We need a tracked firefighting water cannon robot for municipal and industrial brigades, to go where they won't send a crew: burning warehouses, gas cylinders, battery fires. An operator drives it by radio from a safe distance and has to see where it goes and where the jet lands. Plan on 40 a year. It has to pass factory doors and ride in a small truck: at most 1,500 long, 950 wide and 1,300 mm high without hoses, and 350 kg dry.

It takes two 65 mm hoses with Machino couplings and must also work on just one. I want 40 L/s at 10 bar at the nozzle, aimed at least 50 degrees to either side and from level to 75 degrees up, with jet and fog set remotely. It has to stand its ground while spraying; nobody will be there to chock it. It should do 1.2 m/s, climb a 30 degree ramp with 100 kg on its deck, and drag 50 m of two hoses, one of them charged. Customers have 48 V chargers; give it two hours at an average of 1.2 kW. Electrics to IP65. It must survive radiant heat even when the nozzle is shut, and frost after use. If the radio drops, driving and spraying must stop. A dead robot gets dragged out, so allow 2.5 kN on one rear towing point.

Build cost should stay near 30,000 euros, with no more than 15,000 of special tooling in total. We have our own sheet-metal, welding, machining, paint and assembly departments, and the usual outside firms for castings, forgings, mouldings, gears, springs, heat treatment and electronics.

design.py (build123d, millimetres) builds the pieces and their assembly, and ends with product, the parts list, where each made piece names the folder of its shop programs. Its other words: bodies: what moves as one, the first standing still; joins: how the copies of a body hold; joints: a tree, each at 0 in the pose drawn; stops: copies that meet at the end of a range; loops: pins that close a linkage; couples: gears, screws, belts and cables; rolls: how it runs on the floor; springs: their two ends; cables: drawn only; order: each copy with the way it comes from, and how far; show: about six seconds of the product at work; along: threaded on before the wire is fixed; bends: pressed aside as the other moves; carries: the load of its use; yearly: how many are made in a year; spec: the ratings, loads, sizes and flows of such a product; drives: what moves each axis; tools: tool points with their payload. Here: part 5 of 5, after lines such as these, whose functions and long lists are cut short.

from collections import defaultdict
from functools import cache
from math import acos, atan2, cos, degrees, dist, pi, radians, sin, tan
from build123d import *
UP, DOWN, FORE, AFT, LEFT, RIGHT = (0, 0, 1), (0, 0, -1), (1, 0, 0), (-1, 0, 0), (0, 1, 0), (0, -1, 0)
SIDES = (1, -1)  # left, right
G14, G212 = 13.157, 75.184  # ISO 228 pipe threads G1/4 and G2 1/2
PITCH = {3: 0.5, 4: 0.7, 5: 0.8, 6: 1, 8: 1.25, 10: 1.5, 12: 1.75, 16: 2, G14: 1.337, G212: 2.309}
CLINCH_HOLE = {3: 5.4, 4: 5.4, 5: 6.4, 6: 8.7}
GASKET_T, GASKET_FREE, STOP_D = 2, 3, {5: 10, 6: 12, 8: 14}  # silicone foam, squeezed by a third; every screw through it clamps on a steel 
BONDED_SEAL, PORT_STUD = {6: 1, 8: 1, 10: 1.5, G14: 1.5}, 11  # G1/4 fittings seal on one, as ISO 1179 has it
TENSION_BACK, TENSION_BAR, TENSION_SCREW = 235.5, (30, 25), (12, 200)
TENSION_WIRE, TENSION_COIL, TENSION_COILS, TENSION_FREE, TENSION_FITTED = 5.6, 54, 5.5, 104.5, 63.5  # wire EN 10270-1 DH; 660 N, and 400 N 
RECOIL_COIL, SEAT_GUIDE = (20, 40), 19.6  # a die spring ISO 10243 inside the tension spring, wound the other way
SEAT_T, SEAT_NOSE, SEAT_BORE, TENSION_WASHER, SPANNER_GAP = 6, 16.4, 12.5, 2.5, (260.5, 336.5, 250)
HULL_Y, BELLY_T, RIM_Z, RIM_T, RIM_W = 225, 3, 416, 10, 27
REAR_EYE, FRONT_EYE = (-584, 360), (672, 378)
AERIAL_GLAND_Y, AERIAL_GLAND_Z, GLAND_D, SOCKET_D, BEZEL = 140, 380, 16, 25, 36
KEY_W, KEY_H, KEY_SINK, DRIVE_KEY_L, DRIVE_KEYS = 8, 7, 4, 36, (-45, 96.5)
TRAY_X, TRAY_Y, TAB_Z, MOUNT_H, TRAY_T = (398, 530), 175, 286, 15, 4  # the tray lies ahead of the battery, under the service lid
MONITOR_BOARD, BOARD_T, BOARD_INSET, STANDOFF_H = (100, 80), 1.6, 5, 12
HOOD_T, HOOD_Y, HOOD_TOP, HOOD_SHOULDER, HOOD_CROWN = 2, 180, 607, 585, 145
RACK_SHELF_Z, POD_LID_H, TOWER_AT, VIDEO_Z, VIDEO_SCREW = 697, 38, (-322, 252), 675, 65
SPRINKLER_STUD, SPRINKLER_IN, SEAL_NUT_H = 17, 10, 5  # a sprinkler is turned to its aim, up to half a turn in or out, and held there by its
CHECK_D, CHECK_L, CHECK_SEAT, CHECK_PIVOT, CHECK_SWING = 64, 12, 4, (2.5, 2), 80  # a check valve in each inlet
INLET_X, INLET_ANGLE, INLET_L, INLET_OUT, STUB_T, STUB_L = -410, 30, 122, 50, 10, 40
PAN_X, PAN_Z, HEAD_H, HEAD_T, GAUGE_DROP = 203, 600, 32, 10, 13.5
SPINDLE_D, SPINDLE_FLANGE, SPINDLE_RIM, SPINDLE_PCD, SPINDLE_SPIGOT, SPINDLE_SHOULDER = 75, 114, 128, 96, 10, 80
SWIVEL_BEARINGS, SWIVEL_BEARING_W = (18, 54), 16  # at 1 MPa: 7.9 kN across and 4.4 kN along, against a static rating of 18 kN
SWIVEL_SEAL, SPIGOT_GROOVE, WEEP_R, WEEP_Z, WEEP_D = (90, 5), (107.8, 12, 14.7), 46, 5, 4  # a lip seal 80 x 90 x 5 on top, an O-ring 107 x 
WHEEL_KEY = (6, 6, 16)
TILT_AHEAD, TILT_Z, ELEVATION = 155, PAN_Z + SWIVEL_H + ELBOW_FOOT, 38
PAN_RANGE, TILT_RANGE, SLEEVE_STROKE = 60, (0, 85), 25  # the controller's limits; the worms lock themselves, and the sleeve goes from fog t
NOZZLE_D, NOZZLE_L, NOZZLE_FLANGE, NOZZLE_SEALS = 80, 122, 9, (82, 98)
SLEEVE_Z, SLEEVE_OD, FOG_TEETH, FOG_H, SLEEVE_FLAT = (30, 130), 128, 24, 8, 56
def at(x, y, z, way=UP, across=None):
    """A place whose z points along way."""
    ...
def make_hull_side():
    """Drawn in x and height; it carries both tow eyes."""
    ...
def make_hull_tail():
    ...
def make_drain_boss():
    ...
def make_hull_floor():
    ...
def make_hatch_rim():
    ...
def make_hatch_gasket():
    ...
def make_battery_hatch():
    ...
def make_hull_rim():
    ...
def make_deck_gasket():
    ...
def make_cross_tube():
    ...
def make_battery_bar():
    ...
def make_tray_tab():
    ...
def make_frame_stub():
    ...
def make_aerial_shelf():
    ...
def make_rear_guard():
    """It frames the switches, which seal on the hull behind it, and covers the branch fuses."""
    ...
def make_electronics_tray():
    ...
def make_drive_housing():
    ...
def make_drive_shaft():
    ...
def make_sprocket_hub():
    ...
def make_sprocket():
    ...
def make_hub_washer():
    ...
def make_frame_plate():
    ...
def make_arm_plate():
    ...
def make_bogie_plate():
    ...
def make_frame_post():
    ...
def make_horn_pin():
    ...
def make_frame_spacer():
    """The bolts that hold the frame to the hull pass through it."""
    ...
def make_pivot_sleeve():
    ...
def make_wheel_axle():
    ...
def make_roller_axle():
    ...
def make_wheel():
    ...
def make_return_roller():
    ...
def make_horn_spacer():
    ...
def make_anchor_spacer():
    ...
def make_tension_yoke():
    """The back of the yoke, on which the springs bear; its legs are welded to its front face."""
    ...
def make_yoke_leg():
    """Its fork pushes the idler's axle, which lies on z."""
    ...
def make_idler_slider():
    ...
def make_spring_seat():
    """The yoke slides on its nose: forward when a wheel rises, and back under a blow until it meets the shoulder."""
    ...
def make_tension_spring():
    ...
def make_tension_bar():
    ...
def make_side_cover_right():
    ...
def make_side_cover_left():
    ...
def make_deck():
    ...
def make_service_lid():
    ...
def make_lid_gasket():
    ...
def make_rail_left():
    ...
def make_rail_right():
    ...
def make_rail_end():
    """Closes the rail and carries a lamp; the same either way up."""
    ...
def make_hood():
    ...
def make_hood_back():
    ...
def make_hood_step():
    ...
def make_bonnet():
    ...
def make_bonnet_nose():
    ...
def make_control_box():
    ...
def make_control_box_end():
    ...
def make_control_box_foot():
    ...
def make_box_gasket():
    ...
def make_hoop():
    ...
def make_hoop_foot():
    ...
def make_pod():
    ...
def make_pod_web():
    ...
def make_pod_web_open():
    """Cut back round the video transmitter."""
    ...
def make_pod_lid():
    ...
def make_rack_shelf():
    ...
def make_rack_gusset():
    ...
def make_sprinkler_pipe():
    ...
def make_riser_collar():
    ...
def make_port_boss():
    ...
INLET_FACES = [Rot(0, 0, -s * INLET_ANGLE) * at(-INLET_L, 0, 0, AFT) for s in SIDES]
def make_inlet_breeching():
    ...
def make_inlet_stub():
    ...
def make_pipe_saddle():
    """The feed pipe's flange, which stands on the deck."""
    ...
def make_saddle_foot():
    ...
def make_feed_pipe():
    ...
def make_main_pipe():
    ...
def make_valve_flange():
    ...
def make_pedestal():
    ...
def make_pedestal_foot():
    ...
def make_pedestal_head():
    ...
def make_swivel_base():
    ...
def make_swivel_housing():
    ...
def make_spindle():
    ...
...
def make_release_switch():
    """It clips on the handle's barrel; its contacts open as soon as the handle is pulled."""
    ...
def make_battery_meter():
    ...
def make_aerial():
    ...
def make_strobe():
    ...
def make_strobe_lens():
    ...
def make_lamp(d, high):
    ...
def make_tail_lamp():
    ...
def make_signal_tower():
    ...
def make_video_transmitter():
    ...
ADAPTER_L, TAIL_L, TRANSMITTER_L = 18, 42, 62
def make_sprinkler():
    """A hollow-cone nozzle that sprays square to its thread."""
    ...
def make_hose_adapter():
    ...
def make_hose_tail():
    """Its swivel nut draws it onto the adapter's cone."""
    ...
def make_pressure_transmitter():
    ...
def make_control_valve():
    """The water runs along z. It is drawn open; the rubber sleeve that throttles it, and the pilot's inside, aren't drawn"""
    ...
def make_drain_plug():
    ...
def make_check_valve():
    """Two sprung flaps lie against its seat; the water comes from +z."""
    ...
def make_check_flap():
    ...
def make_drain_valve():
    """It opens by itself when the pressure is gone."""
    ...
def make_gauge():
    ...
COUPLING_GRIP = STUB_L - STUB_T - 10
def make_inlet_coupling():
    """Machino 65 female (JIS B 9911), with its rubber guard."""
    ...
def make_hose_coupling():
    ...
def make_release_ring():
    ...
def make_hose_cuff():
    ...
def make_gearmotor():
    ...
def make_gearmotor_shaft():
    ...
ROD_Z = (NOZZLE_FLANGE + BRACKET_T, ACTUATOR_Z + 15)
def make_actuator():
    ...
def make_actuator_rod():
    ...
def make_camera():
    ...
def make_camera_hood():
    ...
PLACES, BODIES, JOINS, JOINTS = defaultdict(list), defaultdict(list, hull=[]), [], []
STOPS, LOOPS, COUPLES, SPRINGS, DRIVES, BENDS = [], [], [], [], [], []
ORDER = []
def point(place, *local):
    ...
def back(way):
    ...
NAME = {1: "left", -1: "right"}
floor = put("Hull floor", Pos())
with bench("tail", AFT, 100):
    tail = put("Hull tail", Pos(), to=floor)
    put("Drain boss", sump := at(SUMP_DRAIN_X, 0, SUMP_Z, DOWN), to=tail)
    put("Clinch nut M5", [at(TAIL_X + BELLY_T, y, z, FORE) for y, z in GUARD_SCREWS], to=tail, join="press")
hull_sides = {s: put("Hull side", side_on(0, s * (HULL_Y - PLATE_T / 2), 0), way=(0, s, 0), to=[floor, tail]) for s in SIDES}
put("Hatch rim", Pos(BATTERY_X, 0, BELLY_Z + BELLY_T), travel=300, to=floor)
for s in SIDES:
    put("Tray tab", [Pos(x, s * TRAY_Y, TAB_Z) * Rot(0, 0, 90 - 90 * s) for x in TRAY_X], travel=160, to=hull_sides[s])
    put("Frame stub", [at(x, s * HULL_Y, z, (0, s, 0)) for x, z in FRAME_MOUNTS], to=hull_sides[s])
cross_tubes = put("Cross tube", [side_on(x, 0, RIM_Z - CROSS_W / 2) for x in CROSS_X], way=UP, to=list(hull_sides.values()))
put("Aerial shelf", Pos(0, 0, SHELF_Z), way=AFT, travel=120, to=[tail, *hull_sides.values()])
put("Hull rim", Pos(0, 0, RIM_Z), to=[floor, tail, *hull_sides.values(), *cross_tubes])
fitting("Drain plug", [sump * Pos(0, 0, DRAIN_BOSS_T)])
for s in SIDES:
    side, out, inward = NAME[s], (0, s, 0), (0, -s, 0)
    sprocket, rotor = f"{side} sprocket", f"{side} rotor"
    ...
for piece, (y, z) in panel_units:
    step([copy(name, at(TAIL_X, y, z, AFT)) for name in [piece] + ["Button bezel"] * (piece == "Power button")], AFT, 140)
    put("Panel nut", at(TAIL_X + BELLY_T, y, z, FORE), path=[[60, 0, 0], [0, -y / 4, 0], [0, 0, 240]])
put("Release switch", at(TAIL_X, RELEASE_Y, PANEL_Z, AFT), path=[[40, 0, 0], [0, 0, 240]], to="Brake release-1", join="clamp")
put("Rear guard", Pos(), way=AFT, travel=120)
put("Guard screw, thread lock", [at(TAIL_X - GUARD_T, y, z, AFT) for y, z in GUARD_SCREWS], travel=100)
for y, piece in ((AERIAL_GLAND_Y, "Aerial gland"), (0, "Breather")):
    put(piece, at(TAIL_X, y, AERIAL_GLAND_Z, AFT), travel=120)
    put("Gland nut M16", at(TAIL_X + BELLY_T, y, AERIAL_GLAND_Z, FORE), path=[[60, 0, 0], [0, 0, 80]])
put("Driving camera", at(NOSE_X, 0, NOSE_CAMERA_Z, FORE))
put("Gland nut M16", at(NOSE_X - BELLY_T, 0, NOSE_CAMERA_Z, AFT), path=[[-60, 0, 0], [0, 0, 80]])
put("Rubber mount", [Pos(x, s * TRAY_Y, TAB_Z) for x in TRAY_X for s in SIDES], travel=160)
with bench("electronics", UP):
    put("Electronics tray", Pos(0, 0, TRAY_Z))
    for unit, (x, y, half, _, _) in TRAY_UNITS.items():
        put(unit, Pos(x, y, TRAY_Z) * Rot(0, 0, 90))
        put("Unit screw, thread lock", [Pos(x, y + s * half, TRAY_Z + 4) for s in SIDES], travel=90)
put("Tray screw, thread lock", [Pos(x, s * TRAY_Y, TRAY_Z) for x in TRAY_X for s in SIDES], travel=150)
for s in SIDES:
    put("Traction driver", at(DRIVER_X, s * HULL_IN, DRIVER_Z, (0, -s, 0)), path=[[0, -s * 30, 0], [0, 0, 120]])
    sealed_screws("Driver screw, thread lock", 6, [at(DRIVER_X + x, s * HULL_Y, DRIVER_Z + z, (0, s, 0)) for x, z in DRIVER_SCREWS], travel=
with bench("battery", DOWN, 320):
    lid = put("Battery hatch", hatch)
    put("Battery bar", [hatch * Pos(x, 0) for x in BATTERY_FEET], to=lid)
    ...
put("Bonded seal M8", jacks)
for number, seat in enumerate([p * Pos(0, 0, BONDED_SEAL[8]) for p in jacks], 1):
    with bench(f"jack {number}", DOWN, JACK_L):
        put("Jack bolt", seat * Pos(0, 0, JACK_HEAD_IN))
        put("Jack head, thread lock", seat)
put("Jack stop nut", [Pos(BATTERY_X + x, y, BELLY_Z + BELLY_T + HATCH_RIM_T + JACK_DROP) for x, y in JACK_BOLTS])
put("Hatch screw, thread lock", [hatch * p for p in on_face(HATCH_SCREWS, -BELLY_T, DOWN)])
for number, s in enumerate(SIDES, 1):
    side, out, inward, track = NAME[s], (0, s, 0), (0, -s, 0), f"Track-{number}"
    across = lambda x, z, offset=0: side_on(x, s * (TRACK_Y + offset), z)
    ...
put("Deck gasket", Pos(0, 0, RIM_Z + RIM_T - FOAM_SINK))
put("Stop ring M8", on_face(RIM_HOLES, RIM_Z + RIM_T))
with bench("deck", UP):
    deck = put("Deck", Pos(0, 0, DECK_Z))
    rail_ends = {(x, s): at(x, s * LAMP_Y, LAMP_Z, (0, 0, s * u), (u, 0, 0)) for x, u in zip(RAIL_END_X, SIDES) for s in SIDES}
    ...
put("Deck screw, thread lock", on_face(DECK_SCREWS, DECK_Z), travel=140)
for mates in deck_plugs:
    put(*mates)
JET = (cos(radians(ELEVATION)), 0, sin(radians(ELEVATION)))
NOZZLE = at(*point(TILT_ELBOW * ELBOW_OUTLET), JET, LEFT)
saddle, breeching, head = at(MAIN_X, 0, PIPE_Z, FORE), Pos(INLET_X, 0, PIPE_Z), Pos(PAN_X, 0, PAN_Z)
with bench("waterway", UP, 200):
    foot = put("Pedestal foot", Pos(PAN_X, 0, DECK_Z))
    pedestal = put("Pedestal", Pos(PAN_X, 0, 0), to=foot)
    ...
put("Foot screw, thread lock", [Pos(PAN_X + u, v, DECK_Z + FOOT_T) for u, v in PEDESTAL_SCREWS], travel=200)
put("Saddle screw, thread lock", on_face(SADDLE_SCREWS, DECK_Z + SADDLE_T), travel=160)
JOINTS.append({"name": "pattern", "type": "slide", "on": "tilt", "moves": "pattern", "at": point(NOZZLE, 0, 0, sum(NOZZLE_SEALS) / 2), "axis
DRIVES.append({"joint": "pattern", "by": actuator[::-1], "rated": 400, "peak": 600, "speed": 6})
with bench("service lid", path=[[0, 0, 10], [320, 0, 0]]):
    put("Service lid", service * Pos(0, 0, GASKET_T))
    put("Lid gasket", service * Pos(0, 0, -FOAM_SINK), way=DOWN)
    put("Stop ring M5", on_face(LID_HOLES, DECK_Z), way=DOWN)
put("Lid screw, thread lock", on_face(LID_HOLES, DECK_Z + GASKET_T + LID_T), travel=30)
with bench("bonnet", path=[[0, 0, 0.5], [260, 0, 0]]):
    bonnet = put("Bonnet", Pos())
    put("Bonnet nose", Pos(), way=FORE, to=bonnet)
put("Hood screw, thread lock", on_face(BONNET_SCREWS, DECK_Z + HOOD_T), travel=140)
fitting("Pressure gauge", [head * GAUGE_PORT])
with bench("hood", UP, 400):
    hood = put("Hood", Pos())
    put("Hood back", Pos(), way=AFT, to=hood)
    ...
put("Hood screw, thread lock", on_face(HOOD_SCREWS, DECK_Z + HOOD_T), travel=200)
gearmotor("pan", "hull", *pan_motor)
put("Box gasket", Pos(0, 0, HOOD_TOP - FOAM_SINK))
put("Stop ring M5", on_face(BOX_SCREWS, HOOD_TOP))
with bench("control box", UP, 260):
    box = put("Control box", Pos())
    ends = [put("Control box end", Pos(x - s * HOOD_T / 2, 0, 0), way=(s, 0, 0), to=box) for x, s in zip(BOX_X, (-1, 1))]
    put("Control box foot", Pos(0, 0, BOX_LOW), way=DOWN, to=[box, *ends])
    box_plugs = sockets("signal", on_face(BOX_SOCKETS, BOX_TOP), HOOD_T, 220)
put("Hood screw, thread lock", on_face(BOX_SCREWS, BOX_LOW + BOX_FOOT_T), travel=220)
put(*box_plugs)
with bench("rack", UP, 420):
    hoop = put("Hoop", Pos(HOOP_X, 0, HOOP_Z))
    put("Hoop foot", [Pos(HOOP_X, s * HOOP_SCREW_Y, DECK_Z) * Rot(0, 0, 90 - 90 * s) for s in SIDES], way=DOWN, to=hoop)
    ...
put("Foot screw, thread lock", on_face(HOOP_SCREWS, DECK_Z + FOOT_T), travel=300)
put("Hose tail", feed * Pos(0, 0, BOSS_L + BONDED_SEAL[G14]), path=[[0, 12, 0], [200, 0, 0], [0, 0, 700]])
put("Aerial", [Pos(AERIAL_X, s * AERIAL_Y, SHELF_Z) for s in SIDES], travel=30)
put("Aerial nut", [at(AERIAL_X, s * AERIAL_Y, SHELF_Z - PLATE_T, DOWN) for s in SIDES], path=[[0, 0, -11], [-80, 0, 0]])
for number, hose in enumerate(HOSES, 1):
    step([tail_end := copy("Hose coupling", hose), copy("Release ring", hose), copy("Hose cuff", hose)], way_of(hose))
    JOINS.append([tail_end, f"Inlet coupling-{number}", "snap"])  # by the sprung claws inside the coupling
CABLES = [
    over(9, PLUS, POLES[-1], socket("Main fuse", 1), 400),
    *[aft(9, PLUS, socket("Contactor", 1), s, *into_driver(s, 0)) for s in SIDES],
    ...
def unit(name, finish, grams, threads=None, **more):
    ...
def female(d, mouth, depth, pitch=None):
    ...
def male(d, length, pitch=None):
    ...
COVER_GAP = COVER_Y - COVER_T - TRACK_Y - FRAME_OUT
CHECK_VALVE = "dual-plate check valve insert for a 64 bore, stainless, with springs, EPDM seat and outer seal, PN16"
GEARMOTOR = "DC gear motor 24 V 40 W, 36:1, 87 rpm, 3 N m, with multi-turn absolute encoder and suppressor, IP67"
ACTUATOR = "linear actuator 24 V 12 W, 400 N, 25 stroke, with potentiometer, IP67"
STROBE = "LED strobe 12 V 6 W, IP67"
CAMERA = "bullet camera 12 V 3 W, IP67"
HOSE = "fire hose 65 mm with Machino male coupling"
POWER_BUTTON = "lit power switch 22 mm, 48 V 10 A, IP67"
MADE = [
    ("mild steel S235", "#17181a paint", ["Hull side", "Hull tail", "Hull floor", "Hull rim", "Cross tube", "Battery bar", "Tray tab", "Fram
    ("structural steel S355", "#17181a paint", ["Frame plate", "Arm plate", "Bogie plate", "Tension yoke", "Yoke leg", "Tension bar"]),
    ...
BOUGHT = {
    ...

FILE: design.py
    "Radio receiver": unit("radio receiver 12 V 2 W, 1 km, for an outside aerial", "dark grey plastic", 140),
    "Lamp relay": unit("relay 12 V 30 A, coil 12 V 1.8 W", "black plastic", 70),
    "Stop button": unit("emergency stop button 22 mm, latching, two NC contacts, IP67", "red plastic", 60, [male(22, 18, 1)]),
    "Power button": unit(POWER_BUTTON, "#3d62c4 plastic", 36, [male(22, 18, 1)]),
    "Button bezel": unit(POWER_BUTTON, "black plastic", 4),
    "Charge socket": unit("charging socket 58 V 30 A with cap, and an NC interlock contact that the plug opens, IP67", "black plastic", 55, [male(22, 18, 1)]),
    "Isolator": unit("battery isolator switch 48 V 150 A, IP67", "red plastic", 160, [male(22, 18, 1)]),
    "Branch fuse": unit("fuse 10 A 58 V in a 22 mm panel holder, IP67", "black plastic", 30, [male(22, 18, 1)]),
    "Charge fuse": unit("fuse 30 A 58 V in a 22 mm panel holder, IP67", "black plastic", 30, [male(22, 18, 1)]),
    "Lamp fuse": unit("fuse 15 A 32 V in a 22 mm panel holder, IP67", "black plastic", 30, [male(22, 18, 1)]),
    "Video fuse": unit("fuse 3 A 32 V in a 22 mm panel holder, IP67", "black plastic", 30, [male(22, 18, 1)]),
    "Battery meter": unit("battery meter 48 V, IP67", "black plastic", 35, [male(22, 18, 1)]),
    "Aerial": unit("glass-fibre aerial 540 mm, stud mount", "black plastic", 220, [male(10, 16)]),
    "Strobe": unit(STROBE, "black plastic", 70),
    "Strobe lens": unit(STROBE, "#dfe3ea plastic", 25),
    "Tail lamp": unit("LED tail lamp 12 V 2 W, IP67", "#ffb52e plastic", 40, [male(16, 16, 1.5)]),
    "Headlamp": unit("LED headlamp 12 V 50 W, IP67", "aluminium", 240, [male(16, 16, 1.5)]),
    "Signal tower": unit("LED signal tower 50 mm, three tiers, 12 V 3 W, IP65", "white plastic", 260, [male(12, 16)]),
    "Video transmitter": unit("video transmitter for two cameras, 12 V 8 W, IP67", "#e4e6e3 paint", 600, [female(5, at(s * VIDEO_SCREW, 0, -20, RIGHT), 10) for s in SIDES]),
    "Sprinkler": unit("hollow-cone spray nozzle with long G1/4 stud, stainless", "stainless steel", 74, [male(G14, SPRINKLER_STUD)]),
    "Sprinkler seal nut": unit("sealing lock nut G1/4 with a PTFE ring for face and thread, stainless", "stainless steel", 7, [female(G14, Pos(0, 0, SEAL_NUT_H), SEAL_NUT_H)]),
    "Hose adapter": unit("male adapter G1/4 with 60 degree cone and strainer, stainless", "stainless steel", 28, [male(G14, PORT_STUD), {"male": True, "d": G14, "pitch": PITCH[G14], "from": [0, 0, 7], "to": [0, 0, ADAPTER_L]}]),
    "Hose tail": unit("crimped hose end with G1/4 swivel nut and 60 degree cone, stainless", "stainless steel", 45, [female(G14, at(0, 0, ADAPTER_L - 9, DOWN), 9)]),
    "Pressure transmitter": unit("pressure transmitter 25 bar G1/4, 5 V 0.05 W, 0.5 to 4.5 V out, stainless, IP67", "stainless steel", 90, [male(G14, PORT_STUD)]),
    "Control valve": unit("in-line pressure-reducing sleeve valve DN65 PN16, lugged wafer, proportional solenoid pilot 24 V 10 W, shut without current, 3 s stroke, hard-anodised aluminium and EPDM, IP67", "#cf1f2a paint", 3800),
    "Check valve": unit(CHECK_VALVE, "stainless steel", 85),
    "Check flap": unit(CHECK_VALVE, "stainless steel", 22),
    "Drain valve": unit("automatic drain valve G1/4", "brass", 30, [male(G14, PORT_STUD)]),
    "Drain plug": unit("screw plug DIN 908 G1/4, stainless", "stainless steel", 15, [male(G14, PORT_STUD)]),
    "Pressure gauge": unit("pressure gauge 25 bar G1/4", "brass", 90, [male(G14, PORT_STUD)]),
    "Inlet coupling": unit("Machino coupling 65, female, G2 1/2, with seal and rubber guard", "black paint", 750, [female(G212, at(0, 0, 0, DOWN), COUPLING_GRIP)]),
    "Hose coupling": unit(HOSE, "aluminium", 330),
    "Release ring": unit(HOSE, "#c8743a paint", 80),
    "Hose cuff": unit(HOSE, "#a8262e rubber", 120),
    "Gearmotor": unit(GEARMOTOR, "black paint", 1050),
    "Gearmotor shaft": unit(GEARMOTOR, "steel", 20),
    "Actuator": unit(ACTUATOR, "black paint", 380),
    "Actuator rod": unit(ACTUATOR, "stainless steel", 55, [female(6, at(0, 0, ROD_Z[0], DOWN), 14)]),
    "Camera": unit(CAMERA, "white paint", 280, [female(6, at(0, 0, 0, DOWN), 14)]),
    "Camera hood": unit(CAMERA, "black paint", 50),
    "Driving camera": unit("bulkhead camera 12 V 2 W, 120 degrees, IP67", "black paint", 90, [male(16, 16, 1.5)]),
}

if __name__ == "__main__":
    assembly = Compound(children=[
        *[place * make_hull_side() for place in PLACES["Hull side"]],  # Hull side
        *[place * make_hull_tail() for place in PLACES["Hull tail"]],  # Hull tail
        *[place * make_hull_floor() for place in PLACES["Hull floor"]],  # Hull floor
        *[place * make_hull_rim() for place in PLACES["Hull rim"]],  # Hull rim
        *[place * make_cross_tube() for place in PLACES["Cross tube"]],  # Cross tube
        *[place * make_battery_bar() for place in PLACES["Battery bar"]],  # Battery bar
        *[place * make_tray_tab() for place in PLACES["Tray tab"]],  # Tray tab
        *[place * make_frame_stub() for place in PLACES["Frame stub"]],  # Frame stub
        *[place * make_aerial_shelf() for place in PLACES["Aerial shelf"]],  # Aerial shelf
        *[place * make_hatch_rim() for place in PLACES["Hatch rim"]],  # Hatch rim
        *[place * make_battery_hatch() for place in PLACES["Battery hatch"]],  # Battery hatch
        *[place * make_drain_boss() for place in PLACES["Drain boss"]],  # Drain boss
        *[place * make_frame_plate() for place in PLACES["Frame plate"]],  # Frame plate
        *[place * make_arm_plate() for place in PLACES["Arm plate"]],  # Arm plate
        *[place * make_bogie_plate() for place in PLACES["Bogie plate"]],  # Bogie plate
        *[place * make_tension_yoke() for place in PLACES["Tension yoke"]],  # Tension yoke
        *[place * make_yoke_leg() for place in PLACES["Yoke leg"]],  # Yoke leg
        *[place * make_tension_bar() for place in PLACES["Tension bar"]],  # Tension bar
        *[place * make_drive_housing() for place in PLACES["Drive housing"]],  # Drive housing
        *[place * make_sprocket_hub() for place in PLACES["Sprocket hub"]],  # Sprocket hub
        *[place * make_frame_post() for place in PLACES["Frame post"]],  # Frame post
        *[place * make_horn_pin() for place in PLACES["Horn pin"]],  # Horn pin
        *[place * make_frame_spacer() for place in PLACES["Frame spacer"]],  # Frame spacer
        *[place * make_wheel_axle() for place in PLACES["Wheel axle"]],  # Wheel axle
        *[place * make_roller_axle() for place in PLACES["Roller axle"]],  # Roller axle
        *[place * make_sprocket() for place in PLACES["Sprocket"]],  # Sprocket
        *[place * make_drive_shaft() for place in PLACES["Drive shaft"]],  # Drive shaft
        *[place * make_hub_washer() for place in PLACES["Hub washer"]],  # Hub washer
        *[place * make_pivot_sleeve() for place in PLACES["Pivot sleeve"]],  # Pivot sleeve
        *[place * make_wheel() for place in PLACES["Wheel"]],  # Wheel
        *[place * make_return_roller() for place in PLACES["Return roller"]],  # Return roller
        *[place * make_swivel_housing() for place in PLACES["Swivel housing"]],  # Swivel housing
        *[place * make_motor_plate() for place in PLACES["Motor plate"]],  # Motor plate
        *[place * make_nozzle_body() for place in PLACES["Nozzle body"]],  # Nozzle body
        *[place * make_pattern_sleeve() for place in PLACES["Pattern sleeve"]],  # Pattern sleeve
        *[place * make_swivel_base() for place in PLACES["Swivel base"]],  # Swivel base
        *[place * make_inlet_stub() for place in PLACES["Inlet stub"]],  # Inlet stub
        *[place * make_horn_spacer() for place in PLACES["Horn spacer"]],  # Horn spacer
        *[place * make_anchor_spacer() for place in PLACES["Anchor spacer"]],  # Anchor spacer
        *[place * make_spring_seat() for place in PLACES["Spring seat"]],  # Spring seat
        *[place * make_tension_spring() for place in PLACES["Tension spring"]],  # Tension spring
        *[place * make_idler_slider() for place in PLACES["Idler slider"]],  # Idler slider
        *[place * make_worm() for place in PLACES["Worm"]],  # Worm
        *[place * make_nozzle_stem() for place in PLACES["Nozzle stem"]],  # Nozzle stem
        *[place * make_rear_guard() for place in PLACES["Rear guard"]],  # Rear guard
        *[place * make_side_cover_right() for place in PLACES["Side cover right"]],  # Side cover right
        *[place * make_side_cover_left() for place in PLACES["Side cover left"]],  # Side cover left
        *[place * make_hood() for place in PLACES["Hood"]],  # Hood
        *[place * make_hood_back() for place in PLACES["Hood back"]],  # Hood back
        *[place * make_hood_step() for place in PLACES["Hood step"]],  # Hood step
        *[place * make_bonnet() for place in PLACES["Bonnet"]],  # Bonnet
        *[place * make_bonnet_nose() for place in PLACES["Bonnet nose"]],  # Bonnet nose
        *[place * make_control_box() for place in PLACES["Control box"]],  # Control box
        *[place * make_control_box_end() for place in PLACES["Control box end"]],  # Control box end
        *[place * make_control_box_foot() for place in PLACES["Control box foot"]],  # Control box foot
        *[place * make_deck() for place in PLACES["Deck"]],  # Deck
        *[place * make_service_lid() for place in PLACES["Service lid"]],  # Service lid
        *[place * make_rail_left() for place in PLACES["Rail left"]],  # Rail left
        *[place * make_rail_right() for place in PLACES["Rail right"]],  # Rail right
        *[place * make_rail_end() for place in PLACES["Rail end"]],  # Rail end
        *[place * make_electronics_tray() for place in PLACES["Electronics tray"]],  # Electronics tray
        *[place * make_deck_gasket() for place in PLACES["Deck gasket"]],  # Deck gasket
        *[place * make_lid_gasket() for place in PLACES["Lid gasket"]],  # Lid gasket
        *[place * make_hatch_gasket() for place in PLACES["Hatch gasket"]],  # Hatch gasket
        *[place * make_box_gasket() for place in PLACES["Box gasket"]],  # Box gasket
        *[place * make_hoop() for place in PLACES["Hoop"]],  # Hoop
        *[place * make_hoop_foot() for place in PLACES["Hoop foot"]],  # Hoop foot
        *[place * make_pod() for place in PLACES["Pod"]],  # Pod
        *[place * make_pod_web() for place in PLACES["Pod web"]],  # Pod web
        *[place * make_pod_web_open() for place in PLACES["Pod web open"]],  # Pod web open
        *[place * make_pod_lid() for place in PLACES["Pod lid"]],  # Pod lid
        *[place * make_rack_shelf() for place in PLACES["Rack shelf"]],  # Rack shelf
        *[place * make_rack_gusset() for place in PLACES["Rack gusset"]],  # Rack gusset
        *[place * make_sprinkler_pipe() for place in PLACES["Sprinkler pipe"]],  # Sprinkler pipe
        *[place * make_riser_collar() for place in PLACES["Riser collar"]],  # Riser collar
        *[place * make_port_boss() for place in PLACES["Port boss"]],  # Port boss
        *[place * make_pipe_saddle() for place in PLACES["Pipe saddle"]],  # Pipe saddle
        *[place * make_saddle_foot() for place in PLACES["Saddle foot"]],  # Saddle foot
        *[place * make_feed_pipe() for place in PLACES["Feed pipe"]],  # Feed pipe
        *[place * make_valve_flange() for place in PLACES["Valve flange"]],  # Valve flange
        *[place * make_main_pipe() for place in PLACES["Main pipe"]],  # Main pipe
        *[place * make_pedestal() for place in PLACES["Pedestal"]],  # Pedestal
        *[place * make_pedestal_foot() for place in PLACES["Pedestal foot"]],  # Pedestal foot
        *[place * make_pedestal_head() for place in PLACES["Pedestal head"]],  # Pedestal head
        *[place * make_spindle() for place in PLACES["Spindle"]],  # Spindle
        *[place * make_nozzle_spider() for place in PLACES["Nozzle spider"]],  # Nozzle spider
        *[place * make_nozzle_bracket() for place in PLACES["Nozzle bracket"]],  # Nozzle bracket
        *[place * make_worm_cover() for place in PLACES["Worm cover"]],  # Worm cover
        *[place * make_inlet_breeching() for place in PLACES["Inlet breeching"]],  # Inlet breeching
        *[place * make_elbow() for place in PLACES["Elbow"]],  # Elbow
        *[place * make_return_bend() for place in PLACES["Return bend"]],  # Return bend
        *[place * make_worm_wheel() for place in PLACES["Worm wheel"]],  # Worm wheel
        *[place * make_main_board() for place in PLACES["Main board"]],  # Main board
        *[place * make_monitor_board() for place in PLACES["Monitor board"]],  # Monitor board
        *[place * make_cap_screw(8, 12) for place in PLACES["Battery screw, thread lock"]],  # Battery screw, thread lock
        *[place * make_cap_screw(8, 25) for place in PLACES["Motor screw, thread lock"]],  # Motor screw, thread lock
        *[place * make_cap_screw(5, 50) for place in PLACES["Brake screw, thread lock"]],  # Brake screw, thread lock
        *[place * make_cap_screw(6, 16) for place in PLACES["Housing screw, thread lock"]],  # Housing screw, thread lock
        *[place * make_cap_screw(8, 25) for place in PLACES["Sprocket screw, thread lock"]],  # Sprocket screw, thread lock
        *[place * make_cap_screw(4, 8) for place in PLACES["Unit screw, thread lock"]],  # Unit screw, thread lock
        *[place * make_cap_screw(3, 8) for place in PLACES["Board screw, thread lock"]],  # Board screw, thread lock
        *[place * make_cap_screw(6, 10) for place in PLACES["Tray screw, thread lock"]],  # Tray screw, thread lock
        *[place * make_cap_screw(8, 16) for place in PLACES["Deck screw, thread lock"]],  # Deck screw, thread lock
        *[place * make_cap_screw(8, 25) for place in PLACES["Foot screw, thread lock"]],  # Foot screw, thread lock
        *[place * make_cap_screw(6, 16) for place in PLACES["Saddle screw, thread lock"]],  # Saddle screw, thread lock
        *[place * make_cap_screw(8, 20) for place in PLACES["Flange screw, thread lock"]],  # Flange screw, thread lock
        *[place * make_cap_screw(6, 30) for place in PLACES["Swivel screw, thread lock"]],  # Swivel screw, thread lock
        *[place * make_cap_screw(5, 45) for place in PLACES["Gearmotor screw, thread lock"]],  # Gearmotor screw, thread lock
        *[place * make_cap_screw(8, 20) for place in PLACES["Stem screw, thread lock"]],  # Stem screw, thread lock
        *[place * make_cap_screw(8, 25) for place in PLACES["Nozzle screw, thread lock"]],  # Nozzle screw, thread lock
        *[place * make_cap_screw(4, 10) for place in PLACES["Actuator screw, thread lock"]],  # Actuator screw, thread lock
        *[place * make_cap_screw(6, 16) for place in PLACES["Bracket screw, thread lock"]],  # Bracket screw, thread lock
        *[place * make_hex_bolt(10, 20) for place in PLACES["Reducer screw, thread lock"]],  # Reducer screw, thread lock

        *[place * make_flange_bolt(20) for place in PLACES["Axle screw, thread lock"]],  # Axle screw, thread lock
        *[place * make_flange_bolt(30) for place in PLACES["Idler screw, thread lock"]],  # Idler screw, thread lock
        *[place * make_flange_bolt(140) for place in PLACES["Frame bolt, thread lock"]],  # Frame bolt, thread lock
        *[place * make_hex_bolt(6, 14) for place in PLACES["Driver screw, thread lock"]],  # Driver screw, thread lock
        *[place * make_hex_bolt(*TENSION_SCREW) for place in PLACES["Tension screw"]],  # Tension screw
        *[place * make_jack_bolt() for place in PLACES["Jack bolt"]],  # Jack bolt
        *[place * make_dome_nut() for place in PLACES["Jack head, thread lock"]],  # Jack head, thread lock
        *[place * make_nut(8, 6.8, collar=2.4) for place in PLACES["Jack stop nut"]],  # Jack stop nut
        *[place * make_hex_bolt(16, 200) for place in PLACES["Valve bolt"]],  # Valve bolt
        *[place * make_nut(16, 14.8) for place in PLACES["Valve nut, thread lock"]],  # Valve nut, thread lock
        *[place * make_button_screw(4, 8) for place in PLACES["Rail screw, thread lock"]],  # Rail screw, thread lock
        *[place * make_button_screw(5, 8) for place in PLACES["Guard screw, thread lock"]],  # Guard screw, thread lock
        *[place * make_button_screw(6, 12) for place in PLACES["Cover screw, thread lock"]],  # Cover screw, thread lock
        *[place * make_button_screw(4, 12) for place in PLACES["Strobe screw, thread lock"]],  # Strobe screw, thread lock
        *[place * make_button_screw(4, 12) for place in PLACES["Junction screw, thread lock"]],  # Junction screw, thread lock
        *[place * make_hex_bolt(6, 12) for place in PLACES["Hatch screw, thread lock"]],  # Hatch screw, thread lock
        *[place * make_button_screw(5, 10) for place in PLACES["Hood screw, thread lock"]],  # Hood screw, thread lock
        *[place * make_button_screw(5, 16) for place in PLACES["Lid screw, thread lock"]],  # Lid screw, thread lock
        *[place * make_button_screw(5, 10) for place in PLACES["Video screw, thread lock"]],  # Video screw, thread lock
        *[place * make_sunk_screw(6, 16) for place in PLACES["Spindle screw, thread lock"]],  # Spindle screw, thread lock
        *[place * make_sunk_screw(5, 16) for place in PLACES["Plate screw, thread lock"]],  # Plate screw, thread lock
        *[place * make_nut(12, 6) for place in PLACES["Tension nut"]],  # Tension nut
        *[place * make_nut(12, 10.8) for place in PLACES["Seat nut, thread lock"]],  # Seat nut, thread lock
        *[place * make_ring(13, 24, TENSION_WASHER) for place in PLACES["Tension washer"]],  # Tension washer
        *[place * make_dowel(6) for place in PLACES["Dowel 6"]],  # Dowel 6
        *[place * make_dowel(8) for place in PLACES["Dowel 8"]],  # Dowel 8
        *[place * make_nut(10, 5) for place in PLACES["Aerial nut"]],  # Aerial nut
        *[place * make_nut(12, 6) for place in PLACES["Tower nut"]],  # Tower nut
        *[place * make_clinch_nut(4) for place in PLACES["Clinch nut M4"]],  # Clinch nut M4
        *[place * make_ring(5.1, STOP_D[5], GASKET_T) for place in PLACES["Stop ring M5"]],  # Stop ring M5
        *[place * make_ring(6.1, STOP_D[6], GASKET_T) for place in PLACES["Stop ring M6"]],  # Stop ring M6
        *[place * make_ring(8.1, STOP_D[8], GASKET_T) for place in PLACES["Stop ring M8"]],  # Stop ring M8
        *[place * make_ring(6.7, 11, BONDED_SEAL[6]) for place in PLACES["Bonded seal M6"]],  # Bonded seal M6
        *[place * make_ring(8.7, 14, BONDED_SEAL[8]) for place in PLACES["Bonded seal M8"]],  # Bonded seal M8
        *[place * make_ring(10.7, 16, BONDED_SEAL[10]) for place in PLACES["Bonded seal M10"]],  # Bonded seal M10
        *[place * make_ring(14, 18.7, BONDED_SEAL[G14]) for place in PLACES["Port seal"]],  # Port seal
        *[place * make_grommet() for place in PLACES["Hood grommet"]],  # Hood grommet
        *[place * make_clinch_nut(5) for place in PLACES["Clinch nut M5"]],  # Clinch nut M5
        *[place * make_clinch_nut(6) for place in PLACES["Clinch nut M6"]],  # Clinch nut M6
        *[place * make_blind_clinch(5, 1, 8.7, 10, 9.5) for place in PLACES["Blind clinch nut M5"]],  # Blind clinch nut M5
        *[place * make_nut(22, 5, 26) for place in PLACES["Panel nut"]],  # Panel nut
        *[place * make_nut(16, 4, 20) for place in PLACES["Gland nut M16"]],  # Gland nut M16
        *[place * make_nut(25, 4, 30) for place in PLACES["Gland nut M25"]],  # Gland nut M25
        *[place * make_ring(20, 28.6, 14) for place in PLACES["Bearing 6204 inner"]],  # Bearing 6204 inner
        *[place * make_ring(28.7, 47, 14) for place in PLACES["Bearing 6204 outer"]],  # Bearing 6204 outer
        *[place * make_ring(15, 20.4, 9) for place in PLACES["Bearing 6002 inner"]],  # Bearing 6002 inner
        *[place * make_ring(20.5, 32, 9) for place in PLACES["Bearing 6002 outer"]],  # Bearing 6002 outer
        *[place * make_bearing_ring(30, 62, 16, False) for place in PLACES["Bearing 6206 inner"]],  # Bearing 6206 inner
        *[place * make_bearing_ring(30, 62, 16, True) for place in PLACES["Bearing 6206 outer"]],  # Bearing 6206 outer
        *[place * make_bearing_ring(75, 105, SWIVEL_BEARING_W, False) for place in PLACES["Bearing 6915 inner"]],  # Bearing 6915 inner
        *[place * make_bearing_ring(75, 105, SWIVEL_BEARING_W, True) for place in PLACES["Bearing 6915 outer"]],  # Bearing 6915 outer
        *[place * make_ring(30, 47, 7) for place in PLACES["Shaft seal"]],  # Shaft seal
        *[place * make_ring(SPINDLE_SHOULDER, *SWIVEL_SEAL) for place in PLACES["Swivel seal"]],  # Swivel seal
        *[place * make_cover_plug() for place in PLACES["Cover plug"]],  # Cover plug
        *[place * make_guide_ring() for place in PLACES["Guide ring"]],  # Guide ring
        *[place * make_grease_nipple() for place in PLACES["Grease nipple"]],  # Grease nipple
        *[place * make_o_ring(107, 2) for place in PLACES["Spigot O-ring"]],  # Spigot O-ring
        *[place * make_o_ring(75, 2) for place in PLACES["Housing O-ring"]],  # Housing O-ring
        *[place * make_o_ring(66, 3) for place in PLACES["Flange O-ring"]],  # Flange O-ring
        *[place * make_o_ring(76, 3) for place in PLACES["Base O-ring"]],  # Base O-ring
        *[place * make_o_ring(76, 3) for place in PLACES["Valve O-ring"]],  # Valve O-ring
        *[place * make_o_ring(70, 3) for place in PLACES["Spindle O-ring"]],  # Spindle O-ring
        *[place * make_o_ring(74, 3) for place in PLACES["Sleeve O-ring"]],  # Sleeve O-ring
        *[place * make_key(KEY_W, KEY_H, DRIVE_KEY_L) for place in PLACES["Drive key"]],  # Drive key
        *[place * make_key(*WHEEL_KEY) for place in PLACES["Wheel key"]],  # Wheel key
        *[place * make_circlip(72, 84, 2.5) for place in PLACES["Circlip"]],  # Circlip
        *[place * make_circlip(19, 25, 1.2) for place in PLACES["Axle circlip"]],  # Axle circlip
        *[place * make_blind_clinch(3, HOOD_T, CLINCH_HOLE[3], STANDOFF_H, 9) for place in PLACES["Board standoff"]],  # Board standoff
        *[place * make_standoff(6, 13, COVER_GAP, 6, 14) for place in PLACES["Cover standoff"]],  # Cover standoff
        *[place * make_standoff(6, 20, MOUNT_H, 8, 7) for place in PLACES["Rubber mount"]],  # Rubber mount
        *[place * make_panel_socket() for place in PLACES["Panel socket"]],  # Panel socket
        *[place * make_cable_plug() for place in PLACES["Cable plug"]],  # Cable plug
        *[place * make_panel_socket() for place in PLACES["Signal socket"]],  # Signal socket
        *[place * make_cable_plug() for place in PLACES["Signal plug"]],  # Signal plug
        *[place * make_small_socket() for place in PLACES["Small socket"]],  # Small socket
        *[place * make_small_plug() for place in PLACES["Small plug"]],  # Small plug
        *[place * make_junction_box() for place in PLACES["Lamp junction box"]],  # Lamp junction box
        *[place * make_gland(GLAND_D, 7) for place in PLACES["Aerial gland"]],  # Aerial gland
        *[place * make_lamp(22, 9) for place in PLACES["Breather"]],  # Breather
        *[place * make_track() for place in PLACES["Track"]],  # Track
        *[place * make_damper_body() for place in PLACES["Damper body"]],  # Damper body
        *[place * make_damper_spring() for place in PLACES["Damper spring"]],  # Damper spring
        *[place * make_damper_rod() for place in PLACES["Damper rod"]],  # Damper rod
        *[place * make_ring(*RECOIL_COIL, TENSION_FITTED) for place in PLACES["Recoil spring"]],  # Recoil spring
        *[place * make_reducer() for place in PLACES["Reducer"]],  # Reducer
        *[place * make_reducer_output() for place in PLACES["Reducer output"]],  # Reducer output
        *[place * make_reducer_input() for place in PLACES["Reducer input"]],  # Reducer input
        *[place * make_drive_motor() for place in PLACES["Drive motor"]],  # Drive motor
        *[place * make_drive_rotor() for place in PLACES["Drive rotor"]],  # Drive rotor
        *[place * make_drive_brake() for place in PLACES["Drive brake"]],  # Drive brake
        *[place * make_brake_disc() for place in PLACES["Brake disc"]],  # Brake disc
        *[place * make_panel_unit(30, 26, RELEASE_BEHIND) for place in PLACES["Brake release"]],  # Brake release
        *[place * make_release_switch() for place in PLACES["Release switch"]],  # Release switch
        *[place * make_battery() for place in PLACES["Battery"]],  # Battery
        *[place * make_traction_driver() for place in PLACES["Traction driver"]],  # Traction driver
        *[place * make_tray_unit("Contactor") for place in PLACES["Contactor"]],  # Contactor
        *[place * make_tray_unit("Main fuse") for place in PLACES["Main fuse"]],  # Main fuse
        *[place * make_tray_unit("Converter 24 V", 7) for place in PLACES["Converter 24 V"]],  # Converter 24 V
        *[place * make_tray_unit("Converter 12 V", 7) for place in PLACES["Converter 12 V"]],  # Converter 12 V
        *[place * make_tray_unit("Control converter", 5) for place in PLACES["Control converter"]],  # Control converter
        *[place * make_tray_unit("Charge diode") for place in PLACES["Charge diode"]],  # Charge diode
        *[place * make_tray_unit("Radio receiver") for place in PLACES["Radio receiver"]],  # Radio receiver
        *[place * make_tray_unit("Lamp relay") for place in PLACES["Lamp relay"]],  # Lamp relay
        *[place * make_panel_unit(30, 24, 44) for place in PLACES["Stop button"]],  # Stop button
        *[place * make_panel_unit(24, 11, 36) for place in PLACES["Power button"]],  # Power button
        *[place * make_button_bezel() for place in PLACES["Button bezel"]],  # Button bezel
        *[place * make_panel_unit(30, 16, 30) for place in PLACES["Charge socket"]],  # Charge socket
        *[place * make_panel_unit(30, 28, 50) for place in PLACES["Isolator"]],  # Isolator
        *[place * make_panel_unit(24, 16, 28) for place in PLACES["Branch fuse"]],  # Branch fuse
        *[place * make_panel_unit(24, 16, 28) for place in PLACES["Charge fuse"]],  # Charge fuse
        *[place * make_panel_unit(24, 16, 28) for place in PLACES["Lamp fuse"]],  # Lamp fuse
        *[place * make_panel_unit(24, 16, 28) for place in PLACES["Video fuse"]],  # Video fuse
        *[place * make_battery_meter() for place in PLACES["Battery meter"]],  # Battery meter
        *[place * make_aerial() for place in PLACES["Aerial"]],  # Aerial
        *[place * make_strobe() for place in PLACES["Strobe"]],  # Strobe
        *[place * make_strobe_lens() for place in PLACES["Strobe lens"]],  # Strobe lens
        *[place * make_tail_lamp() for place in PLACES["Tail lamp"]],  # Tail lamp
        *[place * make_lamp(64, 42) for place in PLACES["Headlamp"]],  # Headlamp
        *[place * make_signal_tower() for place in PLACES["Signal tower"]],  # Signal tower
        *[place * make_video_transmitter() for place in PLACES["Video transmitter"]],  # Video transmitter
        *[place * make_sprinkler() for place in PLACES["Sprinkler"]],  # Sprinkler
        *[place * make_nut(G14, SEAL_NUT_H, 19) for place in PLACES["Sprinkler seal nut"]],  # Sprinkler seal nut
        *[place * make_hose_adapter() for place in PLACES["Hose adapter"]],  # Hose adapter
        *[place * make_hose_tail() for place in PLACES["Hose tail"]],  # Hose tail
        *[place * make_pressure_transmitter() for place in PLACES["Pressure transmitter"]],  # Pressure transmitter
        *[place * make_control_valve() for place in PLACES["Control valve"]],  # Control valve
        *[place * make_check_valve() for place in PLACES["Check valve"]],  # Check valve
        *[place * make_check_flap() for place in PLACES["Check flap"]],  # Check flap
        *[place * make_drain_valve() for place in PLACES["Drain valve"]],  # Drain valve
        *[place * make_drain_plug() for place in PLACES["Drain plug"]],  # Drain plug
        *[place * make_gauge() for place in PLACES["Pressure gauge"]],  # Pressure gauge
        *[place * make_inlet_coupling() for place in PLACES["Inlet coupling"]],  # Inlet coupling
        *[place * make_hose_coupling() for place in PLACES["Hose coupling"]],  # Hose coupling
        *[place * make_release_ring() for place in PLACES["Release ring"]],  # Release ring
        *[place * make_hose_cuff() for place in PLACES["Hose cuff"]],  # Hose cuff
        *[place * make_gearmotor() for place in PLACES["Gearmotor"]],  # Gearmotor
        *[place * make_gearmotor_shaft() for place in PLACES["Gearmotor shaft"]],  # Gearmotor shaft
        *[place * make_actuator() for place in PLACES["Actuator"]],  # Actuator
        *[place * make_actuator_rod() for place in PLACES["Actuator rod"]],  # Actuator rod
        *[place * make_camera() for place in PLACES["Camera"]],  # Camera
        *[place * make_camera_hood() for place in PLACES["Camera hood"]],  # Camera hood
        *[place * make_lamp(36, 28) for place in PLACES["Driving camera"]],  # Driving camera
    ])

product = {
    "name": "Tracked firefighting monitor robot",
    "yearly": 40,
    "pieces": {**{name: {"folder": name.lower().replace(" ", "_"), "material": material, "finish": finish} for material, finish, names in MADE for name in names}, **BOUGHT},
    "bodies": dict(BODIES),
    "joins": JOINS,
    "joints": JOINTS,
    "stops": STOPS,
    "loops": LOOPS,
    "couples": COUPLES,
    "springs": SPRINGS,
    "bends": BENDS,
    "drives": DRIVES,
    "rolls": {"along": FORE, "wheels": [[f"{NAME[s]} sprocket", f"Sprocket-{k}"] for k, s in enumerate(SIDES, 1)]},  # the sprockets roll on the tracks, which lie on the floor
    "tools": [{"on": "Nozzle body-1", "at": point(NOZZLE, 0, 0, NOZZLE_L), "payload_kg": 2}],  # the water in the nozzle and the sleeved cables
    "carries": [{"on": ["Deck-1"], "newtons": 1000}],
    "cables": CABLES,
    "order": ORDER,
    "show": [{"move": {"roll": 500}, "seconds": 1.5}, {"light": True, "move": {"pan": 45, "tilt": 35}, "seconds": 1.5}, {"move": {"pattern": SLEEVE_STROKE}, "seconds": 0.7},
             {"move": {"pan": -45, "tilt": -25}, "seconds": 2}, {"move": {"pan": 0, "tilt": 0, "pattern": 0}, "seconds": 1.3}],
    "spec": {
        "grams": 260000,
        "volts": 48, "watts": 1200, "ip": 65, "run_hours": 2, "use": "vehicle, outdoor, wet",
        "flows": [{"of": "water", "bar": 10, "in": point(breeching * face, 0, 0, STUB_L - 10), "out": point(NOZZLE, 0, 0, -6), "open": dict.fromkeys(flaps, CHECK_SWING), "bore": 18} for face, flaps in zip(INLET_FACES, FLAPS)]  # each half of a check valve
                 + [{"of": "water", "bar": 10, "in": point(breeching), "out": point(NOZZLE, 0, 0, -6), "bore": 55}]
                 + [{"of": "water", "bar": 10, "in": point(NOZZLE, 0, 0, -6), "out": point(NOZZLE, 38, 0, SLEEVE_Z[1]), "bore": 4}],
        "loads": [{"on": "Nozzle body-1", "newtons": 1800, "way": back(JET)},  # the recoil of 40 L/s at 1 MPa, which the control valve passes from 30 degrees up
                  {"on": "Elbow-1", "newtons": 1080, "way": AFT, "at": [PAN_X + TILT_AHEAD, 0, TILT_Z]},  # and of the level jet, at the 0.6 MPa that it passes there
                  {"on": "Hull side-1", "newtons": 2500, "way": AFT, "at": [REAR_EYE[0], HULL_Y, REAR_EYE[1]]},
                  *[{"in": name, "bar": 10} for name in ("Inlet breeching-1", "Feed pipe-1", "Main pipe-1", "Return bend-1")]],
    },
}
